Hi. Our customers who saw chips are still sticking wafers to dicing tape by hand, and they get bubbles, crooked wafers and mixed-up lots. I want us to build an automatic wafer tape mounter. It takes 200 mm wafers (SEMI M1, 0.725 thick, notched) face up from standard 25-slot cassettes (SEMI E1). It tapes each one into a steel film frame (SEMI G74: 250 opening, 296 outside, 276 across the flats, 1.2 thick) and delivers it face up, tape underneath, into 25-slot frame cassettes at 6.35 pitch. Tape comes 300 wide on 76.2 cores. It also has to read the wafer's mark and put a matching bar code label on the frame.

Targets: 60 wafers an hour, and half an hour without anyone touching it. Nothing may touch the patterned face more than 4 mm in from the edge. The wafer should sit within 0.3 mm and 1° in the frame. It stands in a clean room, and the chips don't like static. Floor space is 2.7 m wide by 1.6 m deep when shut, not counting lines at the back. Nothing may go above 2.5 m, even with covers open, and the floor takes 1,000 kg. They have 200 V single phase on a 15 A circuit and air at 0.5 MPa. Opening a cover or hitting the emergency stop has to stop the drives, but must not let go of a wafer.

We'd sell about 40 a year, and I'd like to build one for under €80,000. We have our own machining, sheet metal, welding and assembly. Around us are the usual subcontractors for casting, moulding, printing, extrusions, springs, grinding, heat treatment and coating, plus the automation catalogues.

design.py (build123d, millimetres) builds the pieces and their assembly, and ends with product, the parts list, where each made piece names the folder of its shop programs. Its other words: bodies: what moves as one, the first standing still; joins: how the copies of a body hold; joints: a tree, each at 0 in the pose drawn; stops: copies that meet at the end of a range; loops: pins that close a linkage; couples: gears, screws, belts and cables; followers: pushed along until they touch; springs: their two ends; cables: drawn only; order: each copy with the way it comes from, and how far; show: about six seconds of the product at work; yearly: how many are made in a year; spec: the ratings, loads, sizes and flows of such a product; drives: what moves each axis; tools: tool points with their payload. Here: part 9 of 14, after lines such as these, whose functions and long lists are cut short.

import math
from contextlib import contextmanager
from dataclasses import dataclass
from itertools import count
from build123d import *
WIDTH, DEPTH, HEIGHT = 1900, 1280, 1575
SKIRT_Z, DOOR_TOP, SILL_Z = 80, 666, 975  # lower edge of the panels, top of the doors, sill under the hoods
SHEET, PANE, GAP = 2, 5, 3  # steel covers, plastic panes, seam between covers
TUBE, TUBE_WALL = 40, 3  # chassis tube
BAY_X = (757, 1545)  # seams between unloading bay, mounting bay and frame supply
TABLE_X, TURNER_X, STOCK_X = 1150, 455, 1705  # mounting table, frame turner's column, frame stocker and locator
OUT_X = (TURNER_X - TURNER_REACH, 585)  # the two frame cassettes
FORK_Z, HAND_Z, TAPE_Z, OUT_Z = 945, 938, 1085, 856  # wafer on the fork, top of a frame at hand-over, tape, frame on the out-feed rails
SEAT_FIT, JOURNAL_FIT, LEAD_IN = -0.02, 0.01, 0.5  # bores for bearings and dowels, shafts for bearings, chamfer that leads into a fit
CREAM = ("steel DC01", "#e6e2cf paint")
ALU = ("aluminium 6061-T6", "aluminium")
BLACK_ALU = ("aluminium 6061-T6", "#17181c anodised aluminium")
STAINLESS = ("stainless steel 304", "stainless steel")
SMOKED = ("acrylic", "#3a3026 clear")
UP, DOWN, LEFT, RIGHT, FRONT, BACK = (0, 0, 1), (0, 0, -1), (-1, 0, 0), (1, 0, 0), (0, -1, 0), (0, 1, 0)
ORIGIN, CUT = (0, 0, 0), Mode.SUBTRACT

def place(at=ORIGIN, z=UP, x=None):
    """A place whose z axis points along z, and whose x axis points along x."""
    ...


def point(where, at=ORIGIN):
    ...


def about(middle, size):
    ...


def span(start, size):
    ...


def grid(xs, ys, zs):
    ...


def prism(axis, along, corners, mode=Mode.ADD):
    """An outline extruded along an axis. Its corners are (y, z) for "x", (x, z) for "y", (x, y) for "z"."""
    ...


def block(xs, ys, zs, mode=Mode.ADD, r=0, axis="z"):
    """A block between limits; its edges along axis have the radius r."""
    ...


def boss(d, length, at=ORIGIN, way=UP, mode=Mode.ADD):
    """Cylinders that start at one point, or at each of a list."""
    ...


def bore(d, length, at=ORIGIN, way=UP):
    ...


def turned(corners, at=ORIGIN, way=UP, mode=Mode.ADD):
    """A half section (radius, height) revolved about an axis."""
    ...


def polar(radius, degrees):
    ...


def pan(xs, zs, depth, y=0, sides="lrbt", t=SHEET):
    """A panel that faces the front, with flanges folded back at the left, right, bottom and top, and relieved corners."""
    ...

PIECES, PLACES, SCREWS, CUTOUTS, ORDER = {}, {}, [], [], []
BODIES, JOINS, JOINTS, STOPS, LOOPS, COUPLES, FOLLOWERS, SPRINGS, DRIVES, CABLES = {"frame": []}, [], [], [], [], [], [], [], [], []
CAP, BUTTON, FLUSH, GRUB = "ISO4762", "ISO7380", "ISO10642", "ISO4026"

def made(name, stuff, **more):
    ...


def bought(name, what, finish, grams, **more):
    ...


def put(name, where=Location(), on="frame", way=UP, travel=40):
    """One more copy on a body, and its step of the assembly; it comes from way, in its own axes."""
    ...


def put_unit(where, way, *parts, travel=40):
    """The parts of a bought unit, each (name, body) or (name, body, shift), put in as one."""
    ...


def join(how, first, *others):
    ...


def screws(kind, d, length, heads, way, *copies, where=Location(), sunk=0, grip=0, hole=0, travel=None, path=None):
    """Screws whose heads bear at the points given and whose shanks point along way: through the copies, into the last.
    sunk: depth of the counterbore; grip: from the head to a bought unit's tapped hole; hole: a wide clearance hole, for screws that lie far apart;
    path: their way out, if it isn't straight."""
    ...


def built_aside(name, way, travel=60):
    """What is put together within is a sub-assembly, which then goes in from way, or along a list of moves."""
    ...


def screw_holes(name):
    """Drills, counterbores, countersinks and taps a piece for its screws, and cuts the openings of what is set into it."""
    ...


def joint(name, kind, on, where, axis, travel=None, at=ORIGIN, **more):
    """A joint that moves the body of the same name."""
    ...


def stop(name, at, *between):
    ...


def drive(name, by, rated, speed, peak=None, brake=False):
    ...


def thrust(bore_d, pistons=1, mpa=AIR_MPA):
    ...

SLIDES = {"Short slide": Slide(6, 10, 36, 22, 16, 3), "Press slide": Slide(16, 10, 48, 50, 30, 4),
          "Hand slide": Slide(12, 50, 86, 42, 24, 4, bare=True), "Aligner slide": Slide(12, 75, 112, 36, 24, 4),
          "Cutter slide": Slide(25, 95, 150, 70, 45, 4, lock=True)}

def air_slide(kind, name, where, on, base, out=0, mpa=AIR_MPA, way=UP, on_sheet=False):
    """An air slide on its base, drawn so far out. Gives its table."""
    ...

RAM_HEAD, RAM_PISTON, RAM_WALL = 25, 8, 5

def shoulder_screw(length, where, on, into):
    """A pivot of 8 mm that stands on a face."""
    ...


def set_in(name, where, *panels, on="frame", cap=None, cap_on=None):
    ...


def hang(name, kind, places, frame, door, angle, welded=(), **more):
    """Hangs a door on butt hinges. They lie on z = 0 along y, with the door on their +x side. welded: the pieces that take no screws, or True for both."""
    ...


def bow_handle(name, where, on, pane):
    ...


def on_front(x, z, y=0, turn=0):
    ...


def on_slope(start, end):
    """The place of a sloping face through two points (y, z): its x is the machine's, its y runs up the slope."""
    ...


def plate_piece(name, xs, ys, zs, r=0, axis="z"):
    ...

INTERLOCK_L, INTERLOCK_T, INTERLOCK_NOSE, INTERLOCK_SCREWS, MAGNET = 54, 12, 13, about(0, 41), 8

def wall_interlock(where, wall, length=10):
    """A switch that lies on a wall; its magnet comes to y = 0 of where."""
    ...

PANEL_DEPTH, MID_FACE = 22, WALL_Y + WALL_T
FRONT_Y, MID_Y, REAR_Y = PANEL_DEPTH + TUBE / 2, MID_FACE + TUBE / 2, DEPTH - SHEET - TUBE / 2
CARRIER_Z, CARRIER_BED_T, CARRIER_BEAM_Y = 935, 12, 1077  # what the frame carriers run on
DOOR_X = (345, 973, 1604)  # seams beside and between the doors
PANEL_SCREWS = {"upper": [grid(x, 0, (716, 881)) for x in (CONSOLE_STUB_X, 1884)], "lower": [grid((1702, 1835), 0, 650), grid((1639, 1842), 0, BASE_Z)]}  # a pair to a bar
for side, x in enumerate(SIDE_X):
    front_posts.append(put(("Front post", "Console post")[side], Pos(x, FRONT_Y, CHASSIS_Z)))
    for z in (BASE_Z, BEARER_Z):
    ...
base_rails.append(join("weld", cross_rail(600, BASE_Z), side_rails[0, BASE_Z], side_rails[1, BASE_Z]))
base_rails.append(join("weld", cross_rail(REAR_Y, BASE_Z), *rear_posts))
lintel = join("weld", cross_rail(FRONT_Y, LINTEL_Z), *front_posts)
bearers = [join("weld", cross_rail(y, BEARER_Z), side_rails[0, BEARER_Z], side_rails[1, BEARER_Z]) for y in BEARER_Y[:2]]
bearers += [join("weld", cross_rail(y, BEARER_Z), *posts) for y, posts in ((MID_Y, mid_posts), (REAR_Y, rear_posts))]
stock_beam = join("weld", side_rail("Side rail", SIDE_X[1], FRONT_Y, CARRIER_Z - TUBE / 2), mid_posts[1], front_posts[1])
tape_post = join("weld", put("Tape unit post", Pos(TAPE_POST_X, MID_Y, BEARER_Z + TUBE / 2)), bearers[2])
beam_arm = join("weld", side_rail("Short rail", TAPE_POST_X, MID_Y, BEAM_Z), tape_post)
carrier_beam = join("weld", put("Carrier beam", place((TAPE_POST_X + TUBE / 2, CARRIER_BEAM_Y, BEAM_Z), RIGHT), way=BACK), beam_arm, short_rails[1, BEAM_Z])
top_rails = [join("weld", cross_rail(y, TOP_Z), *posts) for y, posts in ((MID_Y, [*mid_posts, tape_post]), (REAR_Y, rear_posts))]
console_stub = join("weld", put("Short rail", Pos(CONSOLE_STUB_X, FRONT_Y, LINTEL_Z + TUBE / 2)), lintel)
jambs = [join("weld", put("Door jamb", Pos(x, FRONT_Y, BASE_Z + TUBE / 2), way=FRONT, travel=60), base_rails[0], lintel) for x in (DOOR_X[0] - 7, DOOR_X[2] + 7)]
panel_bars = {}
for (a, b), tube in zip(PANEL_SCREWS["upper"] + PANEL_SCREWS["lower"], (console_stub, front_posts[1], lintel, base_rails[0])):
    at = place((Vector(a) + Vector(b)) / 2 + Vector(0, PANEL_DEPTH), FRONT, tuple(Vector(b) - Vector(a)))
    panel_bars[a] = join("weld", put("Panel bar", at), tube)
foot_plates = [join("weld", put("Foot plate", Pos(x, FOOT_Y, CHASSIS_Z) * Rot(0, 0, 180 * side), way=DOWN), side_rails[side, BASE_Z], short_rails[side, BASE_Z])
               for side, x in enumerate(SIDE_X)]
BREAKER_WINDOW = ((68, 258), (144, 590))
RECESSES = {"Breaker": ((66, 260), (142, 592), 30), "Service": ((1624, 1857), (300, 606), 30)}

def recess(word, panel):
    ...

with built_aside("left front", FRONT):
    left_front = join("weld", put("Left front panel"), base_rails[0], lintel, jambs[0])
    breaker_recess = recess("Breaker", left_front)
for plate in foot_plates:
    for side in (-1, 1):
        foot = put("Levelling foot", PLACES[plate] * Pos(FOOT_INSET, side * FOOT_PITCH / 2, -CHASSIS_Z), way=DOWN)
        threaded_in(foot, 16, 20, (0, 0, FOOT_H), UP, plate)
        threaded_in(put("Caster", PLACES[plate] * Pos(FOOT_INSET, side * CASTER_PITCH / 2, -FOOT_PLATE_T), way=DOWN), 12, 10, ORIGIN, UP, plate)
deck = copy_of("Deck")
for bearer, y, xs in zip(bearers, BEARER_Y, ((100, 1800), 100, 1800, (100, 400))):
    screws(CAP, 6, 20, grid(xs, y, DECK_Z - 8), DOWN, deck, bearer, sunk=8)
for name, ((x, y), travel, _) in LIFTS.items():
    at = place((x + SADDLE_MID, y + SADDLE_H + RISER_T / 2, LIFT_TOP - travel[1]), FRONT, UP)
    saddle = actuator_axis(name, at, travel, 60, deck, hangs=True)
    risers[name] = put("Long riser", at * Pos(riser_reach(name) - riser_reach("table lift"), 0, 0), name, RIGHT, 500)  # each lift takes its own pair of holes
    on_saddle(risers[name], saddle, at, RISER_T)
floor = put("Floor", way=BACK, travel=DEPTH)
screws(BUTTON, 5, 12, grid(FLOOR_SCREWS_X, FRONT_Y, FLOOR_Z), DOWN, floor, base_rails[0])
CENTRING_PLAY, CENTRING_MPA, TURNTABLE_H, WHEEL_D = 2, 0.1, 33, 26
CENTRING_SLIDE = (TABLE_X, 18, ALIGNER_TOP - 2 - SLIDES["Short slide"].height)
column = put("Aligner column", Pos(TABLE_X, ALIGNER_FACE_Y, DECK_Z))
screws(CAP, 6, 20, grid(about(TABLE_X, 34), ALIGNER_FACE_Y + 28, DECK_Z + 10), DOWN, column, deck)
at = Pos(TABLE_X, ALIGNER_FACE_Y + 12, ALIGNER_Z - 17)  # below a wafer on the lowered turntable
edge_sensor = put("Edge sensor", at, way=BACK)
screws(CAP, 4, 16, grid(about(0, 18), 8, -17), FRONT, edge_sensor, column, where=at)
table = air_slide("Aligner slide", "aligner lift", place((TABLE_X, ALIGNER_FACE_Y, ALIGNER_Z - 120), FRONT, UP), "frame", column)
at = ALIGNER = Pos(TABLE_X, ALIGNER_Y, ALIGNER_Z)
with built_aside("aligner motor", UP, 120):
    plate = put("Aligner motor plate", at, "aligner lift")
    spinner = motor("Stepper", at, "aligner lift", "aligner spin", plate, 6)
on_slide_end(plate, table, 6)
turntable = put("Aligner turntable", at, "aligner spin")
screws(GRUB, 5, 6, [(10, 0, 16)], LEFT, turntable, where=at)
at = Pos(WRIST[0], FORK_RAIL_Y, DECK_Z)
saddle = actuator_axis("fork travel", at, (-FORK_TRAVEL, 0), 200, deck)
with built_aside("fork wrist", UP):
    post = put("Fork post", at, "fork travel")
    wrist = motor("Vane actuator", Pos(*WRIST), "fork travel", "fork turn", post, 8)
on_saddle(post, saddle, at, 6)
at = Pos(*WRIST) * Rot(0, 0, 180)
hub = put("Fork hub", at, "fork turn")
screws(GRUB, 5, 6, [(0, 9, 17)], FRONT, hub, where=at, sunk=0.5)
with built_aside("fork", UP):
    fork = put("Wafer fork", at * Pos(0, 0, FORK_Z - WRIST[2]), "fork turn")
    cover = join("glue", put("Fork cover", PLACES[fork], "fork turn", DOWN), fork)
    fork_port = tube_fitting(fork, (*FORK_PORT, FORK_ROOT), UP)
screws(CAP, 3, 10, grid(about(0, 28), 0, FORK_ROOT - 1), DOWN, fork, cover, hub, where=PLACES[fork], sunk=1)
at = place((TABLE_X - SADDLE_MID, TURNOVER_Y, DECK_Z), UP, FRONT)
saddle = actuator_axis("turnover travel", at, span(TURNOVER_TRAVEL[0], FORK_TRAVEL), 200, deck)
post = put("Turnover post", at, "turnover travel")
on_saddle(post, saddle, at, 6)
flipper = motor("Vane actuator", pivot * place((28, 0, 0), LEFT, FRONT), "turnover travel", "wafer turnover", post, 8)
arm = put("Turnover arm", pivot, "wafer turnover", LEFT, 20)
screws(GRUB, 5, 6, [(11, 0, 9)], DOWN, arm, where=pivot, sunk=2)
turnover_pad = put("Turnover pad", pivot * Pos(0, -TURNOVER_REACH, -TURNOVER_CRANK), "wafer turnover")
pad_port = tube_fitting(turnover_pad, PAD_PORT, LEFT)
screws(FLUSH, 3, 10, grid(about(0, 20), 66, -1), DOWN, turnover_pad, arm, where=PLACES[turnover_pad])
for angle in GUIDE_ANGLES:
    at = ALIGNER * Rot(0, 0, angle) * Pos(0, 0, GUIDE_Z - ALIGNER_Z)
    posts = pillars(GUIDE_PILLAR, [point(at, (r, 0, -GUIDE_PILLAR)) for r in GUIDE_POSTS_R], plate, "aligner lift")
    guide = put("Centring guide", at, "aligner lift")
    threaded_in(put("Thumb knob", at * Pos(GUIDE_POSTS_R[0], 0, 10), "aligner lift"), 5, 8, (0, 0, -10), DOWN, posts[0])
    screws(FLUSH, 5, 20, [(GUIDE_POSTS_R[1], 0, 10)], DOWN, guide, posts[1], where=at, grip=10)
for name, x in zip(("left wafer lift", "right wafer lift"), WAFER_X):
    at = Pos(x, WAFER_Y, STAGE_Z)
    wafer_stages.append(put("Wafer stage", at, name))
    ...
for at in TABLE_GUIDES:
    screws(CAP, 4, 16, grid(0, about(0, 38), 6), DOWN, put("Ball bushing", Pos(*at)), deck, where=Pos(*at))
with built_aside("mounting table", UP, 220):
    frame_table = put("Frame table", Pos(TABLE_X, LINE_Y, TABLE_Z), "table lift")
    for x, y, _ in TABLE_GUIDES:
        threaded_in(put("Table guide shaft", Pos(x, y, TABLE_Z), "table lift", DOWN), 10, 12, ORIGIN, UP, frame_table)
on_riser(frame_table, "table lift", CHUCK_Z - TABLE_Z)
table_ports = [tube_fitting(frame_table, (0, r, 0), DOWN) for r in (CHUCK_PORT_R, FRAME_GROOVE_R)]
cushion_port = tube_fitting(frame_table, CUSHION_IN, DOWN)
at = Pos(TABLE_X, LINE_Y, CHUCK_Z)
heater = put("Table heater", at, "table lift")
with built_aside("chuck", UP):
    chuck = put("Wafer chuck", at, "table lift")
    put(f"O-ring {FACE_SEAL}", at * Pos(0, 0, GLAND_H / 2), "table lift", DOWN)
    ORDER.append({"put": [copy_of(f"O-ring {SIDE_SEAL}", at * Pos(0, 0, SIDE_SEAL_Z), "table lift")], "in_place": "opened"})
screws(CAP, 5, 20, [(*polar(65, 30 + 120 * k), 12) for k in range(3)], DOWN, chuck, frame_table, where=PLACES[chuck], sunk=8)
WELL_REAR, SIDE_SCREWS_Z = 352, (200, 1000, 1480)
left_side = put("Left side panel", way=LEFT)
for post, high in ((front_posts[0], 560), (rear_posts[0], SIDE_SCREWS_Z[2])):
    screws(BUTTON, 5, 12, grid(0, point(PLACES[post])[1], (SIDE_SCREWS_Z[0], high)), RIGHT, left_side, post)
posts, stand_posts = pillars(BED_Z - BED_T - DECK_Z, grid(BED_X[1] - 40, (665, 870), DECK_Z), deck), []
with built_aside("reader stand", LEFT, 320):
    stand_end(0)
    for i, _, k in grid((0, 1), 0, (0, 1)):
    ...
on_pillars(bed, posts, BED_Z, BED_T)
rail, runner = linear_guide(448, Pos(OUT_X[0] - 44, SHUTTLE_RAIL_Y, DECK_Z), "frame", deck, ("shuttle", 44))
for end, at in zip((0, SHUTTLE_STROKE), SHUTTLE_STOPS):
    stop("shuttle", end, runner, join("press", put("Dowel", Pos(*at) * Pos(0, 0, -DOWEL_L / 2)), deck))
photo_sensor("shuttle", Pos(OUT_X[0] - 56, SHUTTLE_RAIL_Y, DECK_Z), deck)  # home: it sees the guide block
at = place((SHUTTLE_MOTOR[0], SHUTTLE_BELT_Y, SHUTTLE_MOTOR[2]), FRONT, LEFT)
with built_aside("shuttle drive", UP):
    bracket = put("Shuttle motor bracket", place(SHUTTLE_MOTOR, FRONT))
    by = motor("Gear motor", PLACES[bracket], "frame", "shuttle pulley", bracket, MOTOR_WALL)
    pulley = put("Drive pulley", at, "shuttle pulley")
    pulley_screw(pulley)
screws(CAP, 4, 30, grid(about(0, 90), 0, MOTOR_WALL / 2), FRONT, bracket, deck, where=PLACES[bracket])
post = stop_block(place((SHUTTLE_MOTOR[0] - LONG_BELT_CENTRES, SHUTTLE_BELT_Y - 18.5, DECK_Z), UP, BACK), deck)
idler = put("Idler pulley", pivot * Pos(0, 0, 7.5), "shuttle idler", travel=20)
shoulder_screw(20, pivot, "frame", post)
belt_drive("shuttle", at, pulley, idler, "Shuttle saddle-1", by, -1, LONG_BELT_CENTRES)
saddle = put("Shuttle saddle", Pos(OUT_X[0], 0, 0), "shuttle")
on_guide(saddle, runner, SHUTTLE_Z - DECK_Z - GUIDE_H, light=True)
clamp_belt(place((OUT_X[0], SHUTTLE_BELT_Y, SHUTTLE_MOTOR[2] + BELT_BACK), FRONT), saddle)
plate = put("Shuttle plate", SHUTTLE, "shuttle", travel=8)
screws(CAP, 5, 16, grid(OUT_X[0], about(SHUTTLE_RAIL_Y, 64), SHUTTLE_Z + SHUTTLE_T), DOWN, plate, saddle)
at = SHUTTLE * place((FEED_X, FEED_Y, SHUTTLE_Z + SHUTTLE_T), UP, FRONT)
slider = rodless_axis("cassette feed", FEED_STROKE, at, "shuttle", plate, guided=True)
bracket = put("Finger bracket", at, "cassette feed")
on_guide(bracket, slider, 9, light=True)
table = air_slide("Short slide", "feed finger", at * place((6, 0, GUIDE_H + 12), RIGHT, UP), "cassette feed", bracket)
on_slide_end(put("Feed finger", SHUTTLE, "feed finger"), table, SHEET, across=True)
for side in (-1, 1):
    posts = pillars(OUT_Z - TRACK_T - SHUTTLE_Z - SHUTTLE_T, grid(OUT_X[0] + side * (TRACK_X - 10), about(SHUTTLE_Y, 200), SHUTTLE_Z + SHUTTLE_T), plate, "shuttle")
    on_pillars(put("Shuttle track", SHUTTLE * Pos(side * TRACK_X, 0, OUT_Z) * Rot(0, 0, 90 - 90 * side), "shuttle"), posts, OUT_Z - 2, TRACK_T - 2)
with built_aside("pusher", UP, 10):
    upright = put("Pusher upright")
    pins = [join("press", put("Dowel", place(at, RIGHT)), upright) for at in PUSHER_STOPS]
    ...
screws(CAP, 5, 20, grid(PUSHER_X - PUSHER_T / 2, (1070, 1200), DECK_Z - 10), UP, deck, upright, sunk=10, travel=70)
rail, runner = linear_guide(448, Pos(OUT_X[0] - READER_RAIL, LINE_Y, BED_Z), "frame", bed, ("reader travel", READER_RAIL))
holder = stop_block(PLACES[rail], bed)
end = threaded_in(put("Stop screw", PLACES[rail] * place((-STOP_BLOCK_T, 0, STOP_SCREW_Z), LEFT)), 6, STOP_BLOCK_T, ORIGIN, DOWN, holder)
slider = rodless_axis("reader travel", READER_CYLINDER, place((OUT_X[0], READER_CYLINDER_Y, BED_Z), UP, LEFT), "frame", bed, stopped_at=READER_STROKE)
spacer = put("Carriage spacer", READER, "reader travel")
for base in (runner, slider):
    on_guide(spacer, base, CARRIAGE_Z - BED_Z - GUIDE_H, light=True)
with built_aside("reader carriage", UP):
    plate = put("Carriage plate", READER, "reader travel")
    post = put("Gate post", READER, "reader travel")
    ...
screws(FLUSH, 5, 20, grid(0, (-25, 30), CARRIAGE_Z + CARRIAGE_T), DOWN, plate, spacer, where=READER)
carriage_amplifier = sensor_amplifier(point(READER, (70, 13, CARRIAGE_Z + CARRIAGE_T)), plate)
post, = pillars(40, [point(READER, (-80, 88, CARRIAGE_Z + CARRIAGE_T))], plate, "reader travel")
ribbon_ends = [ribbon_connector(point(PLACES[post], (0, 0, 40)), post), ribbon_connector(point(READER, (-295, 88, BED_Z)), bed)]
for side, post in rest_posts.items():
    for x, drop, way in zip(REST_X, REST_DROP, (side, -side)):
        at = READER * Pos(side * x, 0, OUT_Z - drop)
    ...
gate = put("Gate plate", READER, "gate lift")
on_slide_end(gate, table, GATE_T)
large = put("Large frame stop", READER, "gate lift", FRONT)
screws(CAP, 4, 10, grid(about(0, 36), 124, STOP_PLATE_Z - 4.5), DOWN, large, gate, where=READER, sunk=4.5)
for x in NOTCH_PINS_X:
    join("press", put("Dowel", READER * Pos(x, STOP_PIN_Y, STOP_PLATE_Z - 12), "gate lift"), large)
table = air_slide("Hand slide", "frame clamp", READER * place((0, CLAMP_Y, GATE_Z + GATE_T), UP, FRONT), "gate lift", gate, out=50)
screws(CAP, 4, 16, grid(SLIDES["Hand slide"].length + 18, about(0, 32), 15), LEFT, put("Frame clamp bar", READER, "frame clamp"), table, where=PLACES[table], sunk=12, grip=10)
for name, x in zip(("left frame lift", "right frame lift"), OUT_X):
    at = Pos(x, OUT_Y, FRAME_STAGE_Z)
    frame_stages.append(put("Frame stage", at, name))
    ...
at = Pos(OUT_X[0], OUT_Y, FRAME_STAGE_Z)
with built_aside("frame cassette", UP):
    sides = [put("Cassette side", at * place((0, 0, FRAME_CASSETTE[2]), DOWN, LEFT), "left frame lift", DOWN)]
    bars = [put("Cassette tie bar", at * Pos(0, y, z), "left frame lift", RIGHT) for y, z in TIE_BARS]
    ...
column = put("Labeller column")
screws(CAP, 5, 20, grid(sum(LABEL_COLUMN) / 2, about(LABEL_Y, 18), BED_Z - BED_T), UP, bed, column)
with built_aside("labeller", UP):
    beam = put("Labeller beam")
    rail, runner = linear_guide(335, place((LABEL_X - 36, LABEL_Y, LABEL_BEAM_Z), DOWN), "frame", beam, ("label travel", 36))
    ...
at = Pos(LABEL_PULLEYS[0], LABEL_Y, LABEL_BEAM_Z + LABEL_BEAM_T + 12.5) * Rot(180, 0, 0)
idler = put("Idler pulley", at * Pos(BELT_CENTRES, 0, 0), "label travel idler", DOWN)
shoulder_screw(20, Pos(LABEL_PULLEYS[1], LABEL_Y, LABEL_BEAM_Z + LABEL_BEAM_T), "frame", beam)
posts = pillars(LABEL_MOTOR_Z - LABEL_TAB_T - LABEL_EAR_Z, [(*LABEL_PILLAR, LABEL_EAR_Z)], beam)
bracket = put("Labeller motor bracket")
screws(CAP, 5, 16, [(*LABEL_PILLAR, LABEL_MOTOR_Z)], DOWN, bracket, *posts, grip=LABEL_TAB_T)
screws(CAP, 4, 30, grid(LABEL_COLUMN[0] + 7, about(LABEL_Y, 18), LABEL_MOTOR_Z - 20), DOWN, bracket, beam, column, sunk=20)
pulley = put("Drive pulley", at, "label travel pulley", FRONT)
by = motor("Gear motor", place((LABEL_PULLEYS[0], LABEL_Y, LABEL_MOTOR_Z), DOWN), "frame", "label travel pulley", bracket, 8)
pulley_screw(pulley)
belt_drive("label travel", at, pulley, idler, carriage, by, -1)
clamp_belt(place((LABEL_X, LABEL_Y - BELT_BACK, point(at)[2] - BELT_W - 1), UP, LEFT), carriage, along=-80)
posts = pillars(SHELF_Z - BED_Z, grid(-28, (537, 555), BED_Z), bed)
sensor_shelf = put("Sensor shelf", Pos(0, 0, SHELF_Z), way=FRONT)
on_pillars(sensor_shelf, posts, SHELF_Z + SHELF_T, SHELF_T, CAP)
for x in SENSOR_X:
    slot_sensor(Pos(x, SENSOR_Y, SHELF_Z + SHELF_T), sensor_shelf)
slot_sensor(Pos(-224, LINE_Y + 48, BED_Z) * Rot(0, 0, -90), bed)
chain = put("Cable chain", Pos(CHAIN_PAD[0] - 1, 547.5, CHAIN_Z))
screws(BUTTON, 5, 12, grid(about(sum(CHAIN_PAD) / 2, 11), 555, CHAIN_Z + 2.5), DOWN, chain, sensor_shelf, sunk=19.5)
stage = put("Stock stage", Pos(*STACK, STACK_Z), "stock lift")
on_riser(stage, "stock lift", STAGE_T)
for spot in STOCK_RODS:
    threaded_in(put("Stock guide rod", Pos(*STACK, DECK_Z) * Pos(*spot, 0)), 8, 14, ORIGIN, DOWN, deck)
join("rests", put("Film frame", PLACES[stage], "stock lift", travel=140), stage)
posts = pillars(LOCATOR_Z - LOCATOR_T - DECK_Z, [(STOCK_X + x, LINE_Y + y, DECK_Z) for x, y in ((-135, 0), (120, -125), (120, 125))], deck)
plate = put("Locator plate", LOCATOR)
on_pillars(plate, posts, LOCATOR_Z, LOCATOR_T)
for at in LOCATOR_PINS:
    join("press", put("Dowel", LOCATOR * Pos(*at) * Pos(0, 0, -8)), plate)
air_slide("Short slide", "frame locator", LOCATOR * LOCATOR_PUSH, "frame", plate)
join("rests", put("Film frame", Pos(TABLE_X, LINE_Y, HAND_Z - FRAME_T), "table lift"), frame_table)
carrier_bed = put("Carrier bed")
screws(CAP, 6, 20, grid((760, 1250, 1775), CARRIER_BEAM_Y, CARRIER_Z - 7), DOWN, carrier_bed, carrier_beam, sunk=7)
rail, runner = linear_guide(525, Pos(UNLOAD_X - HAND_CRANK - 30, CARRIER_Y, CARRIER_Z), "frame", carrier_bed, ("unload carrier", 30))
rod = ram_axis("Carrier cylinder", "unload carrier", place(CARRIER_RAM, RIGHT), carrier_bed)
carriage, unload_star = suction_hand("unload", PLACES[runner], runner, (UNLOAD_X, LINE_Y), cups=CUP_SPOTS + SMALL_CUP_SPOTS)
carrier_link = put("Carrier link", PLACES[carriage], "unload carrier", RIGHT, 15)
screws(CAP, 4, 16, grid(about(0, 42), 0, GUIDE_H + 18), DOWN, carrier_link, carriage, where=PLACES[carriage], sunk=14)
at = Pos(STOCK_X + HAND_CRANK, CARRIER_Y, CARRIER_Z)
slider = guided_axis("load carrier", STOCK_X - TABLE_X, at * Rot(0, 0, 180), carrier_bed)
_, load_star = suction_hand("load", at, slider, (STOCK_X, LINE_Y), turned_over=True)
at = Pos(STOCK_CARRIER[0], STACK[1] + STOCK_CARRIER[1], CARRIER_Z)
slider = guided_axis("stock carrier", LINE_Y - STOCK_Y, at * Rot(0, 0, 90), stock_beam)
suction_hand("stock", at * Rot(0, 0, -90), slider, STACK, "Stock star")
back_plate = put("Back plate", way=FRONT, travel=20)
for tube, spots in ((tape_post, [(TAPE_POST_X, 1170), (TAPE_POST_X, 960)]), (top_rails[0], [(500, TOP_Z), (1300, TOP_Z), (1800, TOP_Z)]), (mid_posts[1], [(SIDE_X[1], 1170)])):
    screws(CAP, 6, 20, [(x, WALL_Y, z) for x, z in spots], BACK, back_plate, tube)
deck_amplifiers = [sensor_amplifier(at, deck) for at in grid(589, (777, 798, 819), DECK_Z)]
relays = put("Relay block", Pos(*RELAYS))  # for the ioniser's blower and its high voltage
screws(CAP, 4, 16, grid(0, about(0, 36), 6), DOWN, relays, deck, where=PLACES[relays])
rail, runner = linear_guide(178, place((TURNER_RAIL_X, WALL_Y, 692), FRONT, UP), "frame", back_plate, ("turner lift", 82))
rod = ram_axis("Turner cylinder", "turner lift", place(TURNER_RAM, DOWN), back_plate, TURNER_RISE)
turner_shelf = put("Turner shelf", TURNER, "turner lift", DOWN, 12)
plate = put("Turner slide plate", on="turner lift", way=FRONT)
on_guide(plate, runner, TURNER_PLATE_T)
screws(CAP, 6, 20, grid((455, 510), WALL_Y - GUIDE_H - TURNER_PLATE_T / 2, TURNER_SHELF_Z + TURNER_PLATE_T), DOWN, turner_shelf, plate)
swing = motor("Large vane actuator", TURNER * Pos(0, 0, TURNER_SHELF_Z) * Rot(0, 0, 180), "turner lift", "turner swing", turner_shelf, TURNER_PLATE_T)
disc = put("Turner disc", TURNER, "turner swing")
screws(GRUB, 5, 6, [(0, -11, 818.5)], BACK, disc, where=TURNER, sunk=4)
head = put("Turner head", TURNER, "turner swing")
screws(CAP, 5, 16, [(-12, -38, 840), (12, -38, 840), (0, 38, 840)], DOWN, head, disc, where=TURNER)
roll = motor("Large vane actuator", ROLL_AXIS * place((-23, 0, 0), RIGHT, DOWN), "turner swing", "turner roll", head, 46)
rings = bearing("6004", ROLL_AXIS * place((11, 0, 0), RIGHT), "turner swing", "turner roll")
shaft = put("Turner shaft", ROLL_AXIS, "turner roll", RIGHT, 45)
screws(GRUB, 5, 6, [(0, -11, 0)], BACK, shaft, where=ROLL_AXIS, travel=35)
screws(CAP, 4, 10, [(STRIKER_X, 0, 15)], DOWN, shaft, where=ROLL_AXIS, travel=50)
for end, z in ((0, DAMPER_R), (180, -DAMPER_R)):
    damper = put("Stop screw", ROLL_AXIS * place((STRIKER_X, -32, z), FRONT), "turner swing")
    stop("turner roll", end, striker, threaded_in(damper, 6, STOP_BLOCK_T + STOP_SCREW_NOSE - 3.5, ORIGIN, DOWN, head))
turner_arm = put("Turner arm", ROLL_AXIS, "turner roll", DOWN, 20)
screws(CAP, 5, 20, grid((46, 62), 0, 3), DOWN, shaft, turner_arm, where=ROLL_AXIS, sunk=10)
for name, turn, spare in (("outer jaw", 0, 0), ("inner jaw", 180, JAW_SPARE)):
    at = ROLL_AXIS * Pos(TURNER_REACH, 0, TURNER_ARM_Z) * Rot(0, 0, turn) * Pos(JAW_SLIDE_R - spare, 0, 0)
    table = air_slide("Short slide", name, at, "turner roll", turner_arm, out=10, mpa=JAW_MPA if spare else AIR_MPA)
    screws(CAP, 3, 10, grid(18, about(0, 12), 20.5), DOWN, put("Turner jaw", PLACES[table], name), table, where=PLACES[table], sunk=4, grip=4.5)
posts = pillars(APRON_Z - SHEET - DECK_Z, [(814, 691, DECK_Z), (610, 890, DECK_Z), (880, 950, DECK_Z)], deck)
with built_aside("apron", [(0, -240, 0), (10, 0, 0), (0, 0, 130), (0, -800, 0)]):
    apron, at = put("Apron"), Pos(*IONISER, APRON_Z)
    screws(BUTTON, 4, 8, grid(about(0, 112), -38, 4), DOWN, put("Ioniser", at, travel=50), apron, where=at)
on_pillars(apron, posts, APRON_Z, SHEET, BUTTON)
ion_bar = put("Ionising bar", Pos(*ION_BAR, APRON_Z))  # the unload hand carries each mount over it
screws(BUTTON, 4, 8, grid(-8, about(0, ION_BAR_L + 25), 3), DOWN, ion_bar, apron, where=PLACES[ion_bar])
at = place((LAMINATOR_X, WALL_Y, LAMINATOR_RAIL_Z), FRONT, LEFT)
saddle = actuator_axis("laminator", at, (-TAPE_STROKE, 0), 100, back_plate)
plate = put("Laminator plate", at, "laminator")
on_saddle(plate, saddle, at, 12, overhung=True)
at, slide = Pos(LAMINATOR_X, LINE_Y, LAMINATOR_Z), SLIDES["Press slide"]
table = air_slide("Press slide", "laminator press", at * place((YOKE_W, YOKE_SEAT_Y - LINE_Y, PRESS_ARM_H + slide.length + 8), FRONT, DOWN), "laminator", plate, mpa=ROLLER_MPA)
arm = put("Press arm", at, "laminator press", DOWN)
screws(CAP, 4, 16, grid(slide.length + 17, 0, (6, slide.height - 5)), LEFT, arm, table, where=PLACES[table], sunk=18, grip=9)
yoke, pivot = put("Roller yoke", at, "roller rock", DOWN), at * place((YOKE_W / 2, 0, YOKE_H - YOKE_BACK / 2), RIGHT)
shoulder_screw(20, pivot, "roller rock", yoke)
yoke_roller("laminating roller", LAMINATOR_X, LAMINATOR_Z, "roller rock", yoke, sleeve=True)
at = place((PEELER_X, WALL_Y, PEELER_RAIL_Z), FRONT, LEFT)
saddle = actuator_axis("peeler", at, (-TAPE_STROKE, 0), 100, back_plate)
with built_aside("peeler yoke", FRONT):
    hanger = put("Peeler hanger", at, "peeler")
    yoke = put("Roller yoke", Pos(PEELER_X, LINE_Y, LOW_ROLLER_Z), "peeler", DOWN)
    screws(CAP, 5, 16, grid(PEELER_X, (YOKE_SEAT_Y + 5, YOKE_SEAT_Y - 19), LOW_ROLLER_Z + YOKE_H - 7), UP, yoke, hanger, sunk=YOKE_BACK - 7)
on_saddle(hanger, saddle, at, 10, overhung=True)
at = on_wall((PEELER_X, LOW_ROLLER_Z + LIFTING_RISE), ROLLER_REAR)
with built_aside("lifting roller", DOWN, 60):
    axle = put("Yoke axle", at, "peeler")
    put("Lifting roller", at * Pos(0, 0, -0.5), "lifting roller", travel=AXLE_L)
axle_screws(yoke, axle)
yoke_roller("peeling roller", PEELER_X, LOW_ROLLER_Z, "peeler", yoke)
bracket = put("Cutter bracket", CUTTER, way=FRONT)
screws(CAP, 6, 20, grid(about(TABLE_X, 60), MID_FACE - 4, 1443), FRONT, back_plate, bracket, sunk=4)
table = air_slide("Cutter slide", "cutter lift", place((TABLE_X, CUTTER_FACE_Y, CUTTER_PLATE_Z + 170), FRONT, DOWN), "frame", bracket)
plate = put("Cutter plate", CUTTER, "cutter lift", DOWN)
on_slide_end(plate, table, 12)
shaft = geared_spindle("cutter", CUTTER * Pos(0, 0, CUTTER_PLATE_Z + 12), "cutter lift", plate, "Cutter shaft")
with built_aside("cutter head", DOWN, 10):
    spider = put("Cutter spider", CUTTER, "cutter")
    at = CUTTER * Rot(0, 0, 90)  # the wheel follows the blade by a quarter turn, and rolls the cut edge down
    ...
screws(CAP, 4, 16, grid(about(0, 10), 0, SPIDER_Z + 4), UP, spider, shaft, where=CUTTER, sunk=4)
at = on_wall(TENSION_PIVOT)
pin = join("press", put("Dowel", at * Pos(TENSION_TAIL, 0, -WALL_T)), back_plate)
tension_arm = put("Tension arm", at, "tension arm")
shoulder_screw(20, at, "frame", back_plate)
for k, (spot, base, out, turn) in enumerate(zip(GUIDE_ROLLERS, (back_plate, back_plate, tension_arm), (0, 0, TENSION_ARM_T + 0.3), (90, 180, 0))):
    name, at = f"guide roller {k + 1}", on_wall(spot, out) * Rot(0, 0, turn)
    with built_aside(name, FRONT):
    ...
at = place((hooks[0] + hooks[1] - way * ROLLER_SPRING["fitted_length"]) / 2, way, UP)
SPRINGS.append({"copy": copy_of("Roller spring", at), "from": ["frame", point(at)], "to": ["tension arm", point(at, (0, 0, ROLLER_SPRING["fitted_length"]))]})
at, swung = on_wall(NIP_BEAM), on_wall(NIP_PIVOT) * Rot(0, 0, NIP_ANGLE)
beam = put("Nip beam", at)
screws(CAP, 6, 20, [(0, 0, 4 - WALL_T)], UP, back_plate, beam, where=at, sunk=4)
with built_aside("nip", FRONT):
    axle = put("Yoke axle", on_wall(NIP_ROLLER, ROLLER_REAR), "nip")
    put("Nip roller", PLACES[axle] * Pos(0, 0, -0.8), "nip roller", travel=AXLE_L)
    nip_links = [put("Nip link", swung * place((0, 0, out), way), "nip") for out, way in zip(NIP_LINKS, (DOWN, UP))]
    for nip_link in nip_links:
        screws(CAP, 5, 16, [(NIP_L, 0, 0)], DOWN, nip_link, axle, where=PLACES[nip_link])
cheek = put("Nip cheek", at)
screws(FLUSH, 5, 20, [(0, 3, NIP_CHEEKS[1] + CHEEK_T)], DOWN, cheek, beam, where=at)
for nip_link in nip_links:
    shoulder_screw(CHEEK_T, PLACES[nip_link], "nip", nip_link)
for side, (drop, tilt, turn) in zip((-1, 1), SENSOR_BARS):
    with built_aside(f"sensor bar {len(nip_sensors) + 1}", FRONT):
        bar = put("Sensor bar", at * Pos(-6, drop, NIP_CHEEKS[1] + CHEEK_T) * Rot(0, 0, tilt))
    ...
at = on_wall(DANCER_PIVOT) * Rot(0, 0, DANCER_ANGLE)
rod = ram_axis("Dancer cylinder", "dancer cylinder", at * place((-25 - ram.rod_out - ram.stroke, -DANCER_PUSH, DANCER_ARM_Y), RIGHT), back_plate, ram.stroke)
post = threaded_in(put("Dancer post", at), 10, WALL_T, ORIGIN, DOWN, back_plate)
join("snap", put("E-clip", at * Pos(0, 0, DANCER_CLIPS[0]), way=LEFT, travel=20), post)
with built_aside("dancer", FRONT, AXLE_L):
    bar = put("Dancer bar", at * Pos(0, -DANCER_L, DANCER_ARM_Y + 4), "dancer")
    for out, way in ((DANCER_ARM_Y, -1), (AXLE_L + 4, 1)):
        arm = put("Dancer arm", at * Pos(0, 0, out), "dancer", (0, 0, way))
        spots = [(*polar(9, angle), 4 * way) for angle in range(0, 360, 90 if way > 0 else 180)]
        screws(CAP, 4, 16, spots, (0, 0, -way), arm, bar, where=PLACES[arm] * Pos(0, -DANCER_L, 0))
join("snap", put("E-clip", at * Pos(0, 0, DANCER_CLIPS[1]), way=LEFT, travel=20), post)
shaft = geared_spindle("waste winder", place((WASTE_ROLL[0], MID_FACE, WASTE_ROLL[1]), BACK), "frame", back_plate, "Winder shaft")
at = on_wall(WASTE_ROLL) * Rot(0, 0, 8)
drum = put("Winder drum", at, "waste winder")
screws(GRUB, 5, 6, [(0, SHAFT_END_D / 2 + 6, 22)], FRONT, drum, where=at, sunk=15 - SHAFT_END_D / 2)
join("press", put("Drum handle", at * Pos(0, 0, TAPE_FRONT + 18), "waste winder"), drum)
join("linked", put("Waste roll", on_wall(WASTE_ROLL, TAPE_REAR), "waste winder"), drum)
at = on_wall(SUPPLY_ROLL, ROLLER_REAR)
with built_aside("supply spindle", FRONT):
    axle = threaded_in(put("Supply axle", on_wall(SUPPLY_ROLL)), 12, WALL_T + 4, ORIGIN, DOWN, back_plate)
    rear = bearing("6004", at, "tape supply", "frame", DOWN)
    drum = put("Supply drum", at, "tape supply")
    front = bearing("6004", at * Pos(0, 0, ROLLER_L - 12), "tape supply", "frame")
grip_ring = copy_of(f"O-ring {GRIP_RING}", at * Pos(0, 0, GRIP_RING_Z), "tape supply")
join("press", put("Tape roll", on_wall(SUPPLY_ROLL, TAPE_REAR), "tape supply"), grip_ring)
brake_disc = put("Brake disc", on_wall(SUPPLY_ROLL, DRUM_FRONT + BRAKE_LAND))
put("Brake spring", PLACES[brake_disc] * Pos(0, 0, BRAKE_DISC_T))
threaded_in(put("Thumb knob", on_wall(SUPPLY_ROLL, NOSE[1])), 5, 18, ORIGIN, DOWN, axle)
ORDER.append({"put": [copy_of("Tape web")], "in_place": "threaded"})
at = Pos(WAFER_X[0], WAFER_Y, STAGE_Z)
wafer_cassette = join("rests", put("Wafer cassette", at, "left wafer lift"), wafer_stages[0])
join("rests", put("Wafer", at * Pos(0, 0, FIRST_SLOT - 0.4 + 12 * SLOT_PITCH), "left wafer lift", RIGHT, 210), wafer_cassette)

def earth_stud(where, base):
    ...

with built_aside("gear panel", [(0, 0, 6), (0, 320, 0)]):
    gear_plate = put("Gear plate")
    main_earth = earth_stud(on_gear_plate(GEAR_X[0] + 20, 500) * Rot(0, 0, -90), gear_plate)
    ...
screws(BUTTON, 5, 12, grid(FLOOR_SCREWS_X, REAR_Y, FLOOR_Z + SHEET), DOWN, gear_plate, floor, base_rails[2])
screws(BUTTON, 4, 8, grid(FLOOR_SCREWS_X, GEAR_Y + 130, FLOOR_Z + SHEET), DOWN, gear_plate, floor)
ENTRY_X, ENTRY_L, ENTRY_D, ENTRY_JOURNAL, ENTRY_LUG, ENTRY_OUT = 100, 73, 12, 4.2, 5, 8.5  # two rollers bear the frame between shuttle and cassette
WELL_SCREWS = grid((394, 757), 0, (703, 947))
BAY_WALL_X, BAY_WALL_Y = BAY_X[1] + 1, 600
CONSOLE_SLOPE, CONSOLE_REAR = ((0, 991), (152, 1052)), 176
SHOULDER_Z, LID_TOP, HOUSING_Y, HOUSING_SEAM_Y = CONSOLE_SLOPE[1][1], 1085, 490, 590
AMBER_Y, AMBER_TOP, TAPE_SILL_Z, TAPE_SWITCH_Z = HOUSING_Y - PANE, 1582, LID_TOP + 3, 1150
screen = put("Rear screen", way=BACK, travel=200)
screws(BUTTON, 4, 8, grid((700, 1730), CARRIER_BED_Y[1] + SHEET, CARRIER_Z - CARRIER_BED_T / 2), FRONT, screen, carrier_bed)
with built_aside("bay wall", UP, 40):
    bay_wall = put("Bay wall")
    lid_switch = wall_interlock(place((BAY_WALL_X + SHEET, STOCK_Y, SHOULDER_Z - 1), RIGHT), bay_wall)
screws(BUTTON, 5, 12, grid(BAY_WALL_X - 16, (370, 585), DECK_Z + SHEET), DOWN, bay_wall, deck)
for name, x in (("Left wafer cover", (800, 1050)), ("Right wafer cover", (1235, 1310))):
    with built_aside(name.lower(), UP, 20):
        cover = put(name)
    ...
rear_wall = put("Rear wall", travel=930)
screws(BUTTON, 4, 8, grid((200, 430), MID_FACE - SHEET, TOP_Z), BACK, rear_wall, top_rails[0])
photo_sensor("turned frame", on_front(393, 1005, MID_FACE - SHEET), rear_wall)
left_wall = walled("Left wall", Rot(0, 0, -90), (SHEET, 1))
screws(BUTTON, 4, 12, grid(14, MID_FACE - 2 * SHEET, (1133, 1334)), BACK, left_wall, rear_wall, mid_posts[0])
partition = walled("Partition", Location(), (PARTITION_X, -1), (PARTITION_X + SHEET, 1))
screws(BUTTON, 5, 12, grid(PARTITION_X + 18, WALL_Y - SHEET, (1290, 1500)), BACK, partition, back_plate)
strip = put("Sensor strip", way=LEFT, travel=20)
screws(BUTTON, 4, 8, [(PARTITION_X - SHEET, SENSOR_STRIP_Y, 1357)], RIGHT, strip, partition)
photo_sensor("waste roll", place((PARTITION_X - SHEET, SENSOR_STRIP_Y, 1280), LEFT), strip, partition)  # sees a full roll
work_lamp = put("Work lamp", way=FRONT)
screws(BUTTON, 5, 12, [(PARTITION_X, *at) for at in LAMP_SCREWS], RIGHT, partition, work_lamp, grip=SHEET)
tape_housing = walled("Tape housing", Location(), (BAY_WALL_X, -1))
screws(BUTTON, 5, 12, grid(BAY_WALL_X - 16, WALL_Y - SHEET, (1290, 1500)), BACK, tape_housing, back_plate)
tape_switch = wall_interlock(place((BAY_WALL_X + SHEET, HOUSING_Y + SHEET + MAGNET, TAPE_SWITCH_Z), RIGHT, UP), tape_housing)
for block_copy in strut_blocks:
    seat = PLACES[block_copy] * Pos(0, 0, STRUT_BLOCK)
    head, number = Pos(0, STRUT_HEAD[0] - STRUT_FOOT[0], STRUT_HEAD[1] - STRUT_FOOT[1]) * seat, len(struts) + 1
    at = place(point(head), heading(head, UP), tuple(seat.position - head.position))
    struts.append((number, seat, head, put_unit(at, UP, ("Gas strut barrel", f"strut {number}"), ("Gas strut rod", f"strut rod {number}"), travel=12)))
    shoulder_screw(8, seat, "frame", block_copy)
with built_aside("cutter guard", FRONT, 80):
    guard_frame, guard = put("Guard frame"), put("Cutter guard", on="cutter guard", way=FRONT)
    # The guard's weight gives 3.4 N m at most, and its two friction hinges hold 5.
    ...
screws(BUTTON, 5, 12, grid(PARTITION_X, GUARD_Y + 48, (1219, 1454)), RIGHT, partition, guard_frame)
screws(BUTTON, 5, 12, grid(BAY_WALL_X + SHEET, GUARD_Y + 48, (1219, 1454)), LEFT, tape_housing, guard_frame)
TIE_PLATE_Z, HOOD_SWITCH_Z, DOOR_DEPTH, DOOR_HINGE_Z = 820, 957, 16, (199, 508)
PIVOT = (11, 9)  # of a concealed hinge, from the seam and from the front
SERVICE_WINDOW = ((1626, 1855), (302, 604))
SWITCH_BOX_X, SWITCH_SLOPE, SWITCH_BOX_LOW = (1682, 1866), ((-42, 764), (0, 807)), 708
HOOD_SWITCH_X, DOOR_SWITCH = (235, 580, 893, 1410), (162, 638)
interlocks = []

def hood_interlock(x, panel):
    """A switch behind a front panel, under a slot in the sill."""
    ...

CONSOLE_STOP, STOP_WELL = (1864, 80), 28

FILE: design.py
@made("Stocker lid", CREAM)
def make_stocker_lid():
    with BuildPart() as p:
        pan((BAY_WALL_X, WIDTH), (CONSOLE_REAR, AMBER_Y - 9), LID_TOP - SHOULDER_Z)
        block((BAY_WALL_X + 30, WIDTH - 30), (-1, 3), (CONSOLE_REAR + 16, AMBER_Y - 32), CUT, r=3, axis="y")
        screw_holes("Stocker lid")
    return p.part


@made("Lid pane", SMOKED)
def make_lid_pane():
    return plate_piece("Lid pane", (BAY_WALL_X + 18, WIDTH - 18), (CONSOLE_REAR + 5, AMBER_Y - 16), span(LID_TOP - SHEET, -PANE), 3)


def legend(word, box):
    """The legend plate in a recess. Gives the two layers that the devices go through."""
    return join("glue", put(f"{word} legend plate", way=FRONT, travel=50), box), box


def glazed_door(name, pane_name, window, panel, handle, y=0, hinge_side=1, angle=176, magnet=None):
    (x0, x1), (z0, z1) = window
    hinge_x, handle_x = (x1, x0 + 15) if hinge_side > 0 else (x0, x1 - 28)
    with built_aside(name, FRONT):
        pane = put(pane_name, on=name)
        bow_handle(handle, on_front(handle_x, (z0 + z1) / 2, y), name, pane)
        if magnet:
            join("glue", put("Interlock magnet", on_front(*magnet, y + PANE, 90), name, DOWN), pane)
    inset = round(0.16 * (z1 - z0))
    hang(name, "Small hinge", [on_front(hinge_x, z, y, 90 + 90 * hinge_side) for z in (z0 + inset, z1 - inset)], panel, pane, angle)
    return pane


faces = legend("Breaker", breaker_recess)
depth = RECESSES["Breaker"][2] - 1
for name, x, z in (("Amber lamp", 208, 538), ("Green button", 208, 491), ("Main breaker", 137, 456), ("Twin protector", 211, 413), ("Protector row", 158, 311), ("Protector row", 158, 207)):
    set_in(name, on_front(x, z, depth), *faces)
catch, = set_in("Window catch", on_front(80, 367, depth), *faces)
stop("breaker window", 0, glazed_door("breaker window", "Breaker window", BREAKER_WINDOW, left_front, "Window handle", angle=168), catch)
set_in("Stop button", on_front(38, 813), left_front, cap="Stop button head")
at = on_front(38, 902)
isolator = set_in("Isolator", at, left_front, cap="Isolator knob", cap_on="isolator")
joint("isolator", "hinge", "frame", at, DOWN, (0, 90), (0, 0, 4), holds_by=isolator)

hood_interlock(HOOD_SWITCH_X[0], left_front)
with built_aside("cassette wells", UP, 420):
    wells = [put("Left well"), put("Right well")]
    join("weld", put("Well rim"), *wells)
    for number, (x, side, _) in enumerate(grid(OUT_X, (-1, 1), 0), 1):
        at, name = Pos(x + side * ENTRY_X, WELL_REAR - ENTRY_OUT, OUT_Z - ENTRY_D / 2), f"entry roller {number}"
        screws(BUTTON, 4, 8, [(0, ENTRY_OUT + SHEET, -18.5)], FRONT, wells[OUT_X.index(x)], put("Entry bracket", at, way=FRONT), where=at)
        put("Entry roller", at * place(z=RIGHT), name, BACK)
        joint(name, "hinge", "frame", at, RIGHT, lifts_off=True)
with built_aside("middle front", FRONT, 400):
    middle_front = put("Middle front panel")
    join("weld", put("Front bulge", way=FRONT), middle_front)
    bracket = join("weld", put("Centring bracket", Pos(TABLE_X, 0, 0), way=BACK), middle_front)
    table = air_slide("Short slide", "wafer centring", place(CENTRING_SLIDE, UP, BACK), "frame", bracket, mpa=CENTRING_MPA, way=RIGHT, on_sheet=True)
    at = PLACES[table] * Pos(SLIDES["Short slide"].length + 4, 0, SLIDES["Short slide"].height)
    put("Press wheel", at, "centring wheel")
    shoulder_screw(8, at, "wafer centring", table)
    joint("centring wheel", "hinge", "wafer centring", at, UP, at=(0, 0, 4))
    earth_stud(on_front(963, 917), middle_front)  # for a wrist strap
    for x in HOOD_SWITCH_X[1:]:
        hood_interlock(x, middle_front)
for well, spots in zip(wells, (WELL_SCREWS[:2], WELL_SCREWS[2:])):
    screws(BUTTON, 4, 8, spots, BACK, middle_front, well)

with built_aside("lower right front", FRONT, 120):
    lower_right = put("Lower right panel")
    service_recess = recess("Service", lower_right)
    service_earth = earth_stud(place((1650, RECESSES["Service"][2] + SHEET, 320), BACK), service_recess)
    faces = legend("Service", service_recess)
    depth = RECESSES["Service"][2] - 1
    for name, x, z in (("Pressure switch row", 1739, 566), ("Pressure switch row", 1739, 511), ("Speed knob", 1713, 456), ("Speed knob", 1763, 456), ("Thumbwheel switch", 1808, 456),
                       ("Key switch", 1686, 397), ("Heat controller", 1809, 346), ("Toggle switch", 1737, 397), *[("Toggle switch", x, 343) for x in (1702, 1727, 1752)]):
        set_in(name, on_front(x, z, depth), *faces)
    catch, = set_in("Window catch", on_front(1638, 453, depth), *faces)
with built_aside("upper right front", FRONT):
    upper_right = put("Upper right panel")
    box = join("weld", put("Switch box", way=FRONT), upper_right)
    join("weld", box, *[put("Switch box cheek", Pos(x, 0, 0), way=FRONT) for x in (SWITCH_BOX_X[0] - SHEET, SWITCH_BOX_X[1])])
    slope = on_slope(*SWITCH_SLOPE)
    plate = put("Switch plate", slope)
    screws(BUTTON, 3, 6, grid((SWITCH_BOX_X[0] + 5, SWITCH_BOX_X[1] - 5), (9, 51), 1), DOWN, plate, box, where=slope)
    for name, x, up in (("Toggle switch", 1703, 38), ("Toggle switch", 1718, 38), ("White key", 1745, 40), ("White key", 1771, 40), ("White key", 1790, 40),
                        ("Thumbwheel switch", 1832, 31), *[("Toggle switch", 1704 + 15.5 * k, 16) for k in range(6)]):
        set_in(name, slope * Pos(x, up, 1), plate, box)
for word, panel in (("upper", upper_right), ("lower", lower_right)):
    for pair in PANEL_SCREWS[word]:
        screws(BUTTON, 4, 12, pair, BACK, panel, panel_bars[pair[0]])
stop("service window", 0, glazed_door("service window", "Service window", SERVICE_WINDOW, lower_right, "Window handle"), catch)
for x, side, panel in ((DOOR_X[0] - 4, -1, left_front), (BAY_X[1] + 4, 1, upper_right)):
    at = on_front(x, TIE_PLATE_Z)
    tie = put("Tie plate", at)
    screws(FLUSH, 3, 10, grid(side * 17, (-45, 0, 45), SHEET), DOWN, tie, panel, where=at)
    screws(FLUSH, 3, 10, grid(-side * 17, (-45, 0, 45), SHEET), DOWN, tie, middle_front, where=at)

door_bonds = []
for name, seam, side in (("left door", DOOR_X[0], 1), ("right door", DOOR_X[2], -1)):
    spot = (DOOR_X[1] - side * DOOR_SWITCH[0], DOOR_SWITCH[1])
    interlocks.append(wall_interlock(on_front(*spot, PANEL_DEPTH) * Pos(0, INTERLOCK_NOSE, 0), lintel, 16))
    jamb_stud = earth_stud(place((seam - 2 * side, FRONT_Y, 380), (side, 0, 0), (0, side, 0)), jambs[side < 0])
    hinges = [Pos(seam, 0, z) * Rot(0, 90 - 90 * side, 0) for z in DOOR_HINGE_Z]
    leaves = [put_unit(at, RIGHT, ("Concealed hinge frame leaf", "frame"), ("Concealed hinge door leaf", name)) for at in hinges]
    with built_aside(name, FRONT):
        door = put(name.capitalize(), on=name)
        set_in("Flush pull", on_front(DOOR_X[1] - side * 61, 437), door, on=name)
        magnet = put("Interlock magnet", on_front(*spot, SHEET), name, DOWN, 20)
        screws(BUTTON, 4, 8, grid(INTERLOCK_SCREWS, 0, SHEET), DOWN, door, magnet, where=PLACES[magnet], grip=SHEET)
        door_bonds.append((jamb_stud, earth_stud(place((seam + 70 * side, SHEET, 380), BACK, LEFT), door)))
    for at, (fixed, moving) in zip(hinges, leaves):
        join("weld", fixed, jambs[side < 0])
        screws(BUTTON, 4, 8, grid(19.5, 0, about(0, 21)), BACK, door, moving, where=at, grip=SHEET)
    joint(name, "hinge", "frame", hinges[0], DOWN, (0, 100), (*PIVOT, 0))
    stop(name, 0, magnet, interlocks[-1])

with built_aside("console", UP):
    console = put("Console")
    cheeks = [join("weld", put("Console cheek", Pos(x, 0, 0), way=way), console) for x, way in ((BAY_WALL_X + SHEET, LEFT), (WIDTH - SHEET, RIGHT))]
    slope = on_slope(*CONSOLE_SLOPE)
    bracket = join("weld", put("Stop bracket", slope * Pos(*CONSOLE_STOP, 0), way=DOWN), console)
    set_in("Stop button", slope * Pos(*CONSOLE_STOP, -STOP_WELL), bracket, cap="Stop button head")
    plate = join("glue", put("Console plate", slope), console)
    set_in("Display", slope * Pos(1747, 98, 1), plate, console, cap="Display glass")
    for name, x, up in (("Counter", 1643, 122), ("Toggle switch", 1590, 91), ("Toggle switch", 1590, 74), ("Key row", 1677, 28), ("Yellow button", 1803, 31)):
        set_in(name, slope * Pos(x, up, 1), plate, console)
screws(BUTTON, 4, 8, grid(WIDTH, (90, 160), CARRIER_Z - TUBE / 2), LEFT, cheeks[1], stock_beam)
screws(BUTTON, 4, 8, grid(BAY_WALL_X, (90, 160), SILL_Z - 25), RIGHT, bay_wall, cheeks[0])

# ================================================================ the code reader on its rocking shaft
# Level, the reader looks down on the label as the shuttle passes; tipped up, it looks back at the code of the frame on the carriage.
ROCKER = place((388, 575, 915), RIGHT)  # on the shaft, at its plate's left face; x points to the rear, y up, z to the right
ROCKER_D, ROCKER_PLATE_T, ROCKER_BOSS, CODE_READER_Z = 10, 8, 30, (-93, -64)
CRANK_R, CRANK_Z, CRANK_STROKE, CRANK_CYLINDER_L = 20, span(ROCKER_PLATE_T + 0.2, 10), 15, 107
CRANK_SWING = 2 * math.degrees(math.asin(CRANK_STROKE / 2 / CRANK_R))
CRANK_PIN = polar(CRANK_R, 90 - CRANK_SWING / 2)
CRANK_PIVOT = (CRANK_PIN[0] - CRANK_CYLINDER_L, CRANK_PIN[1], ROCKER_PLATE_T)
CRANK_BARREL, CRANK_AXIS_Z = (12, 67), CRANK_Z[1] + 4 - ROCKER_PLATE_T
CRANK_CYLINDER = f"compact air cylinder, bore 12, stroke {CRANK_STROKE}, with rear eye, rod eye and sensors"


@made("Rocker plate", BLACK_ALU)
def make_rocker_plate():
    wall = WELL_REAR + SHEET - ROCKER.position.Y
    with BuildPart() as p:
        prism("z", (0, ROCKER_PLATE_T), [(wall, -15), (15, -15, 8), (15, 15, 8), (-60, 15, 10), (-80, 30, 10), (wall, 30)])
        boss(24, ROCKER_BOSS, ORIGIN, DOWN)
        bore(ROCKER_D, ROCKER_BOSS + ROCKER_PLATE_T, (0, 0, -ROCKER_BOSS))
        screw_holes("Rocker plate")
    return p.part


@made("Rocker shaft", STAINLESS)
def make_rocker_shaft():
    r, collar, (start, end) = ROCKER_D / 2 - 0.02, span(-ROCKER_BOSS - 0.1, -6), (CODE_READER_Z[0], CRANK_Z[1])
    with BuildPart() as p:
        turned([(0, start), (r, start), (r, collar[0]), (8, collar[0]), (8, collar[1]), (r, collar[1]), (r, end - LEAD_IN), (r - LEAD_IN, end), (0, end)])
        for side in (-1, 1):  # flats for the reader and its screws
            block(about(0, 12), span(side * 3, side * 3), (start, CODE_READER_Z[1] + 0.5), CUT)
        screw_holes("Rocker shaft")
    return p.part


@made("Rocker crank", ALU)
def make_rocker_crank():
    with BuildPart() as p:
        prism("z", CRANK_Z, [(-11, -10, 4), (6, -10, 8), (CRANK_R + 7, -6, 4), (CRANK_R + 7, 6, 4), (6, 10, 8), (-11, 10, 4)])
        bore(ROCKER_D, 20)
        screw_holes("Rocker crank")
    return p.part


@bought("Crank cylinder barrel", CRANK_CYLINDER, "aluminium", 62)
def make_crank_cylinder_barrel():
    cap, head = CRANK_BARREL
    with BuildPart() as p:
        block(CRANK_BARREL, about(0, 22), about(CRANK_AXIS_Z, 22), r=3, axis="x")
        block((-7, cap + 3), about(0, 14), (0.1, 19.9), r=3)
        bore(8.05, 20)
        boss(8, 10, grid((cap + 22, head - 8), 0, CRANK_AXIS_Z + 11))  # speed controllers
        bore(3.4, 6, grid(head, about(0, 15), about(CRANK_AXIS_Z, 15)), LEFT)
        bore(6.06, 12, (head, 0, CRANK_AXIS_Z), LEFT)
        bore(12, CRANK_STROKE + RAM_PISTON, (head - 12, 0, CRANK_AXIS_Z), LEFT)
    return p.part


@bought("Crank cylinder rod", CRANK_CYLINDER, "chrome", 28)
def make_crank_cylinder_rod():
    piston = (CRANK_BARREL[1] - 12, 0, CRANK_AXIS_Z)
    with BuildPart() as p:
        boss(11.94, RAM_PISTON, piston, LEFT)
        boss(6, CRANK_CYLINDER_L - piston[0], piston, RIGHT)
        block((CRANK_CYLINDER_L - 18, CRANK_CYLINDER_L + 7), about(0, 14), about(CRANK_AXIS_Z, 7.8), r=4)
        bore(8.05, 20, (CRANK_CYLINDER_L, 0, 0))
    return p.part


@bought("Code reader", "bar code scanner, 24 V 3 W", "#4a4c50 paint", 70)
def make_code_reader():
    with BuildPart() as p:
        block((-12, 46), (-23, -3), CODE_READER_Z, r=1)
        block((22, 38), (-23, -22), about(sum(CODE_READER_Z) / 2, 22), CUT, r=1, axis="y")  # window
        screw_holes("Code reader")
    return p.part


with built_aside("code reader", [(0, 24, 0), (0, 0, 120)]):
    rocker_plate = put("Rocker plate", ROCKER)
    shaft = put("Rocker shaft", ROCKER, "reader tilt", DOWN, 60)
    crank = put("Rocker crank", ROCKER * Rot(0, 0, 90 - CRANK_SWING / 2), "reader tilt")
    screws(GRUB, 5, 6, [(0.02 - ROCKER_D / 2 - 6, 0, sum(CRANK_Z) / 2)], RIGHT, crank, where=PLACES[crank], sunk=0.02)
    code_reader = put("Code reader", ROCKER, "reader tilt", FRONT)
    screws(CAP, 3, 10, grid(0, 3, about(sum(CODE_READER_Z) / 2, 18)), FRONT, shaft, code_reader, where=ROCKER, grip=6)
    crank_cylinder = put_unit(ROCKER * Pos(*CRANK_PIVOT), UP, ("Crank cylinder barrel", "crank cylinder"), ("Crank cylinder rod", "crank rod"))
    shoulder_screw(20, ROCKER * Pos(*CRANK_PIVOT), "frame", rocker_plate)
    shoulder_screw(8, ROCKER * Pos(*CRANK_PIN, CRANK_Z[1]), "reader tilt", crank)
screws(BUTTON, 4, 12, grid(WELL_REAR - ROCKER.position.Y, (-8, 23), ROCKER_PLATE_T / 2), RIGHT, "Left well-1", rocker_plate, where=ROCKER)
READER_TILT = round(CRANK_SWING)
joint("reader tilt", "hinge", "frame", ROCKER, UP, (0, READER_TILT), (0, 0, -10))
joint("crank cylinder", "hinge", "frame", PLACES[crank_cylinder[0]], UP, at=(0, 0, 10))
joint("crank rod", "slide", "crank cylinder", PLACES[crank_cylinder[0]], LEFT, (0, CRANK_STROKE), (CRANK_BARREL[1] - 6, 0, CRANK_AXIS_Z))
LOOPS.append({"between": ["crank rod", "reader tilt"], "at": point(ROCKER, (*CRANK_PIN, CRANK_Z[1] + 4)), "axis": RIGHT})
for end in (0, READER_TILT):
    stop("reader tilt", end, *crank_cylinder)
drive("reader tilt", crank_cylinder, (thrust(12) - thrust(6)) * CRANK_PIN[1] / 1000, 120)
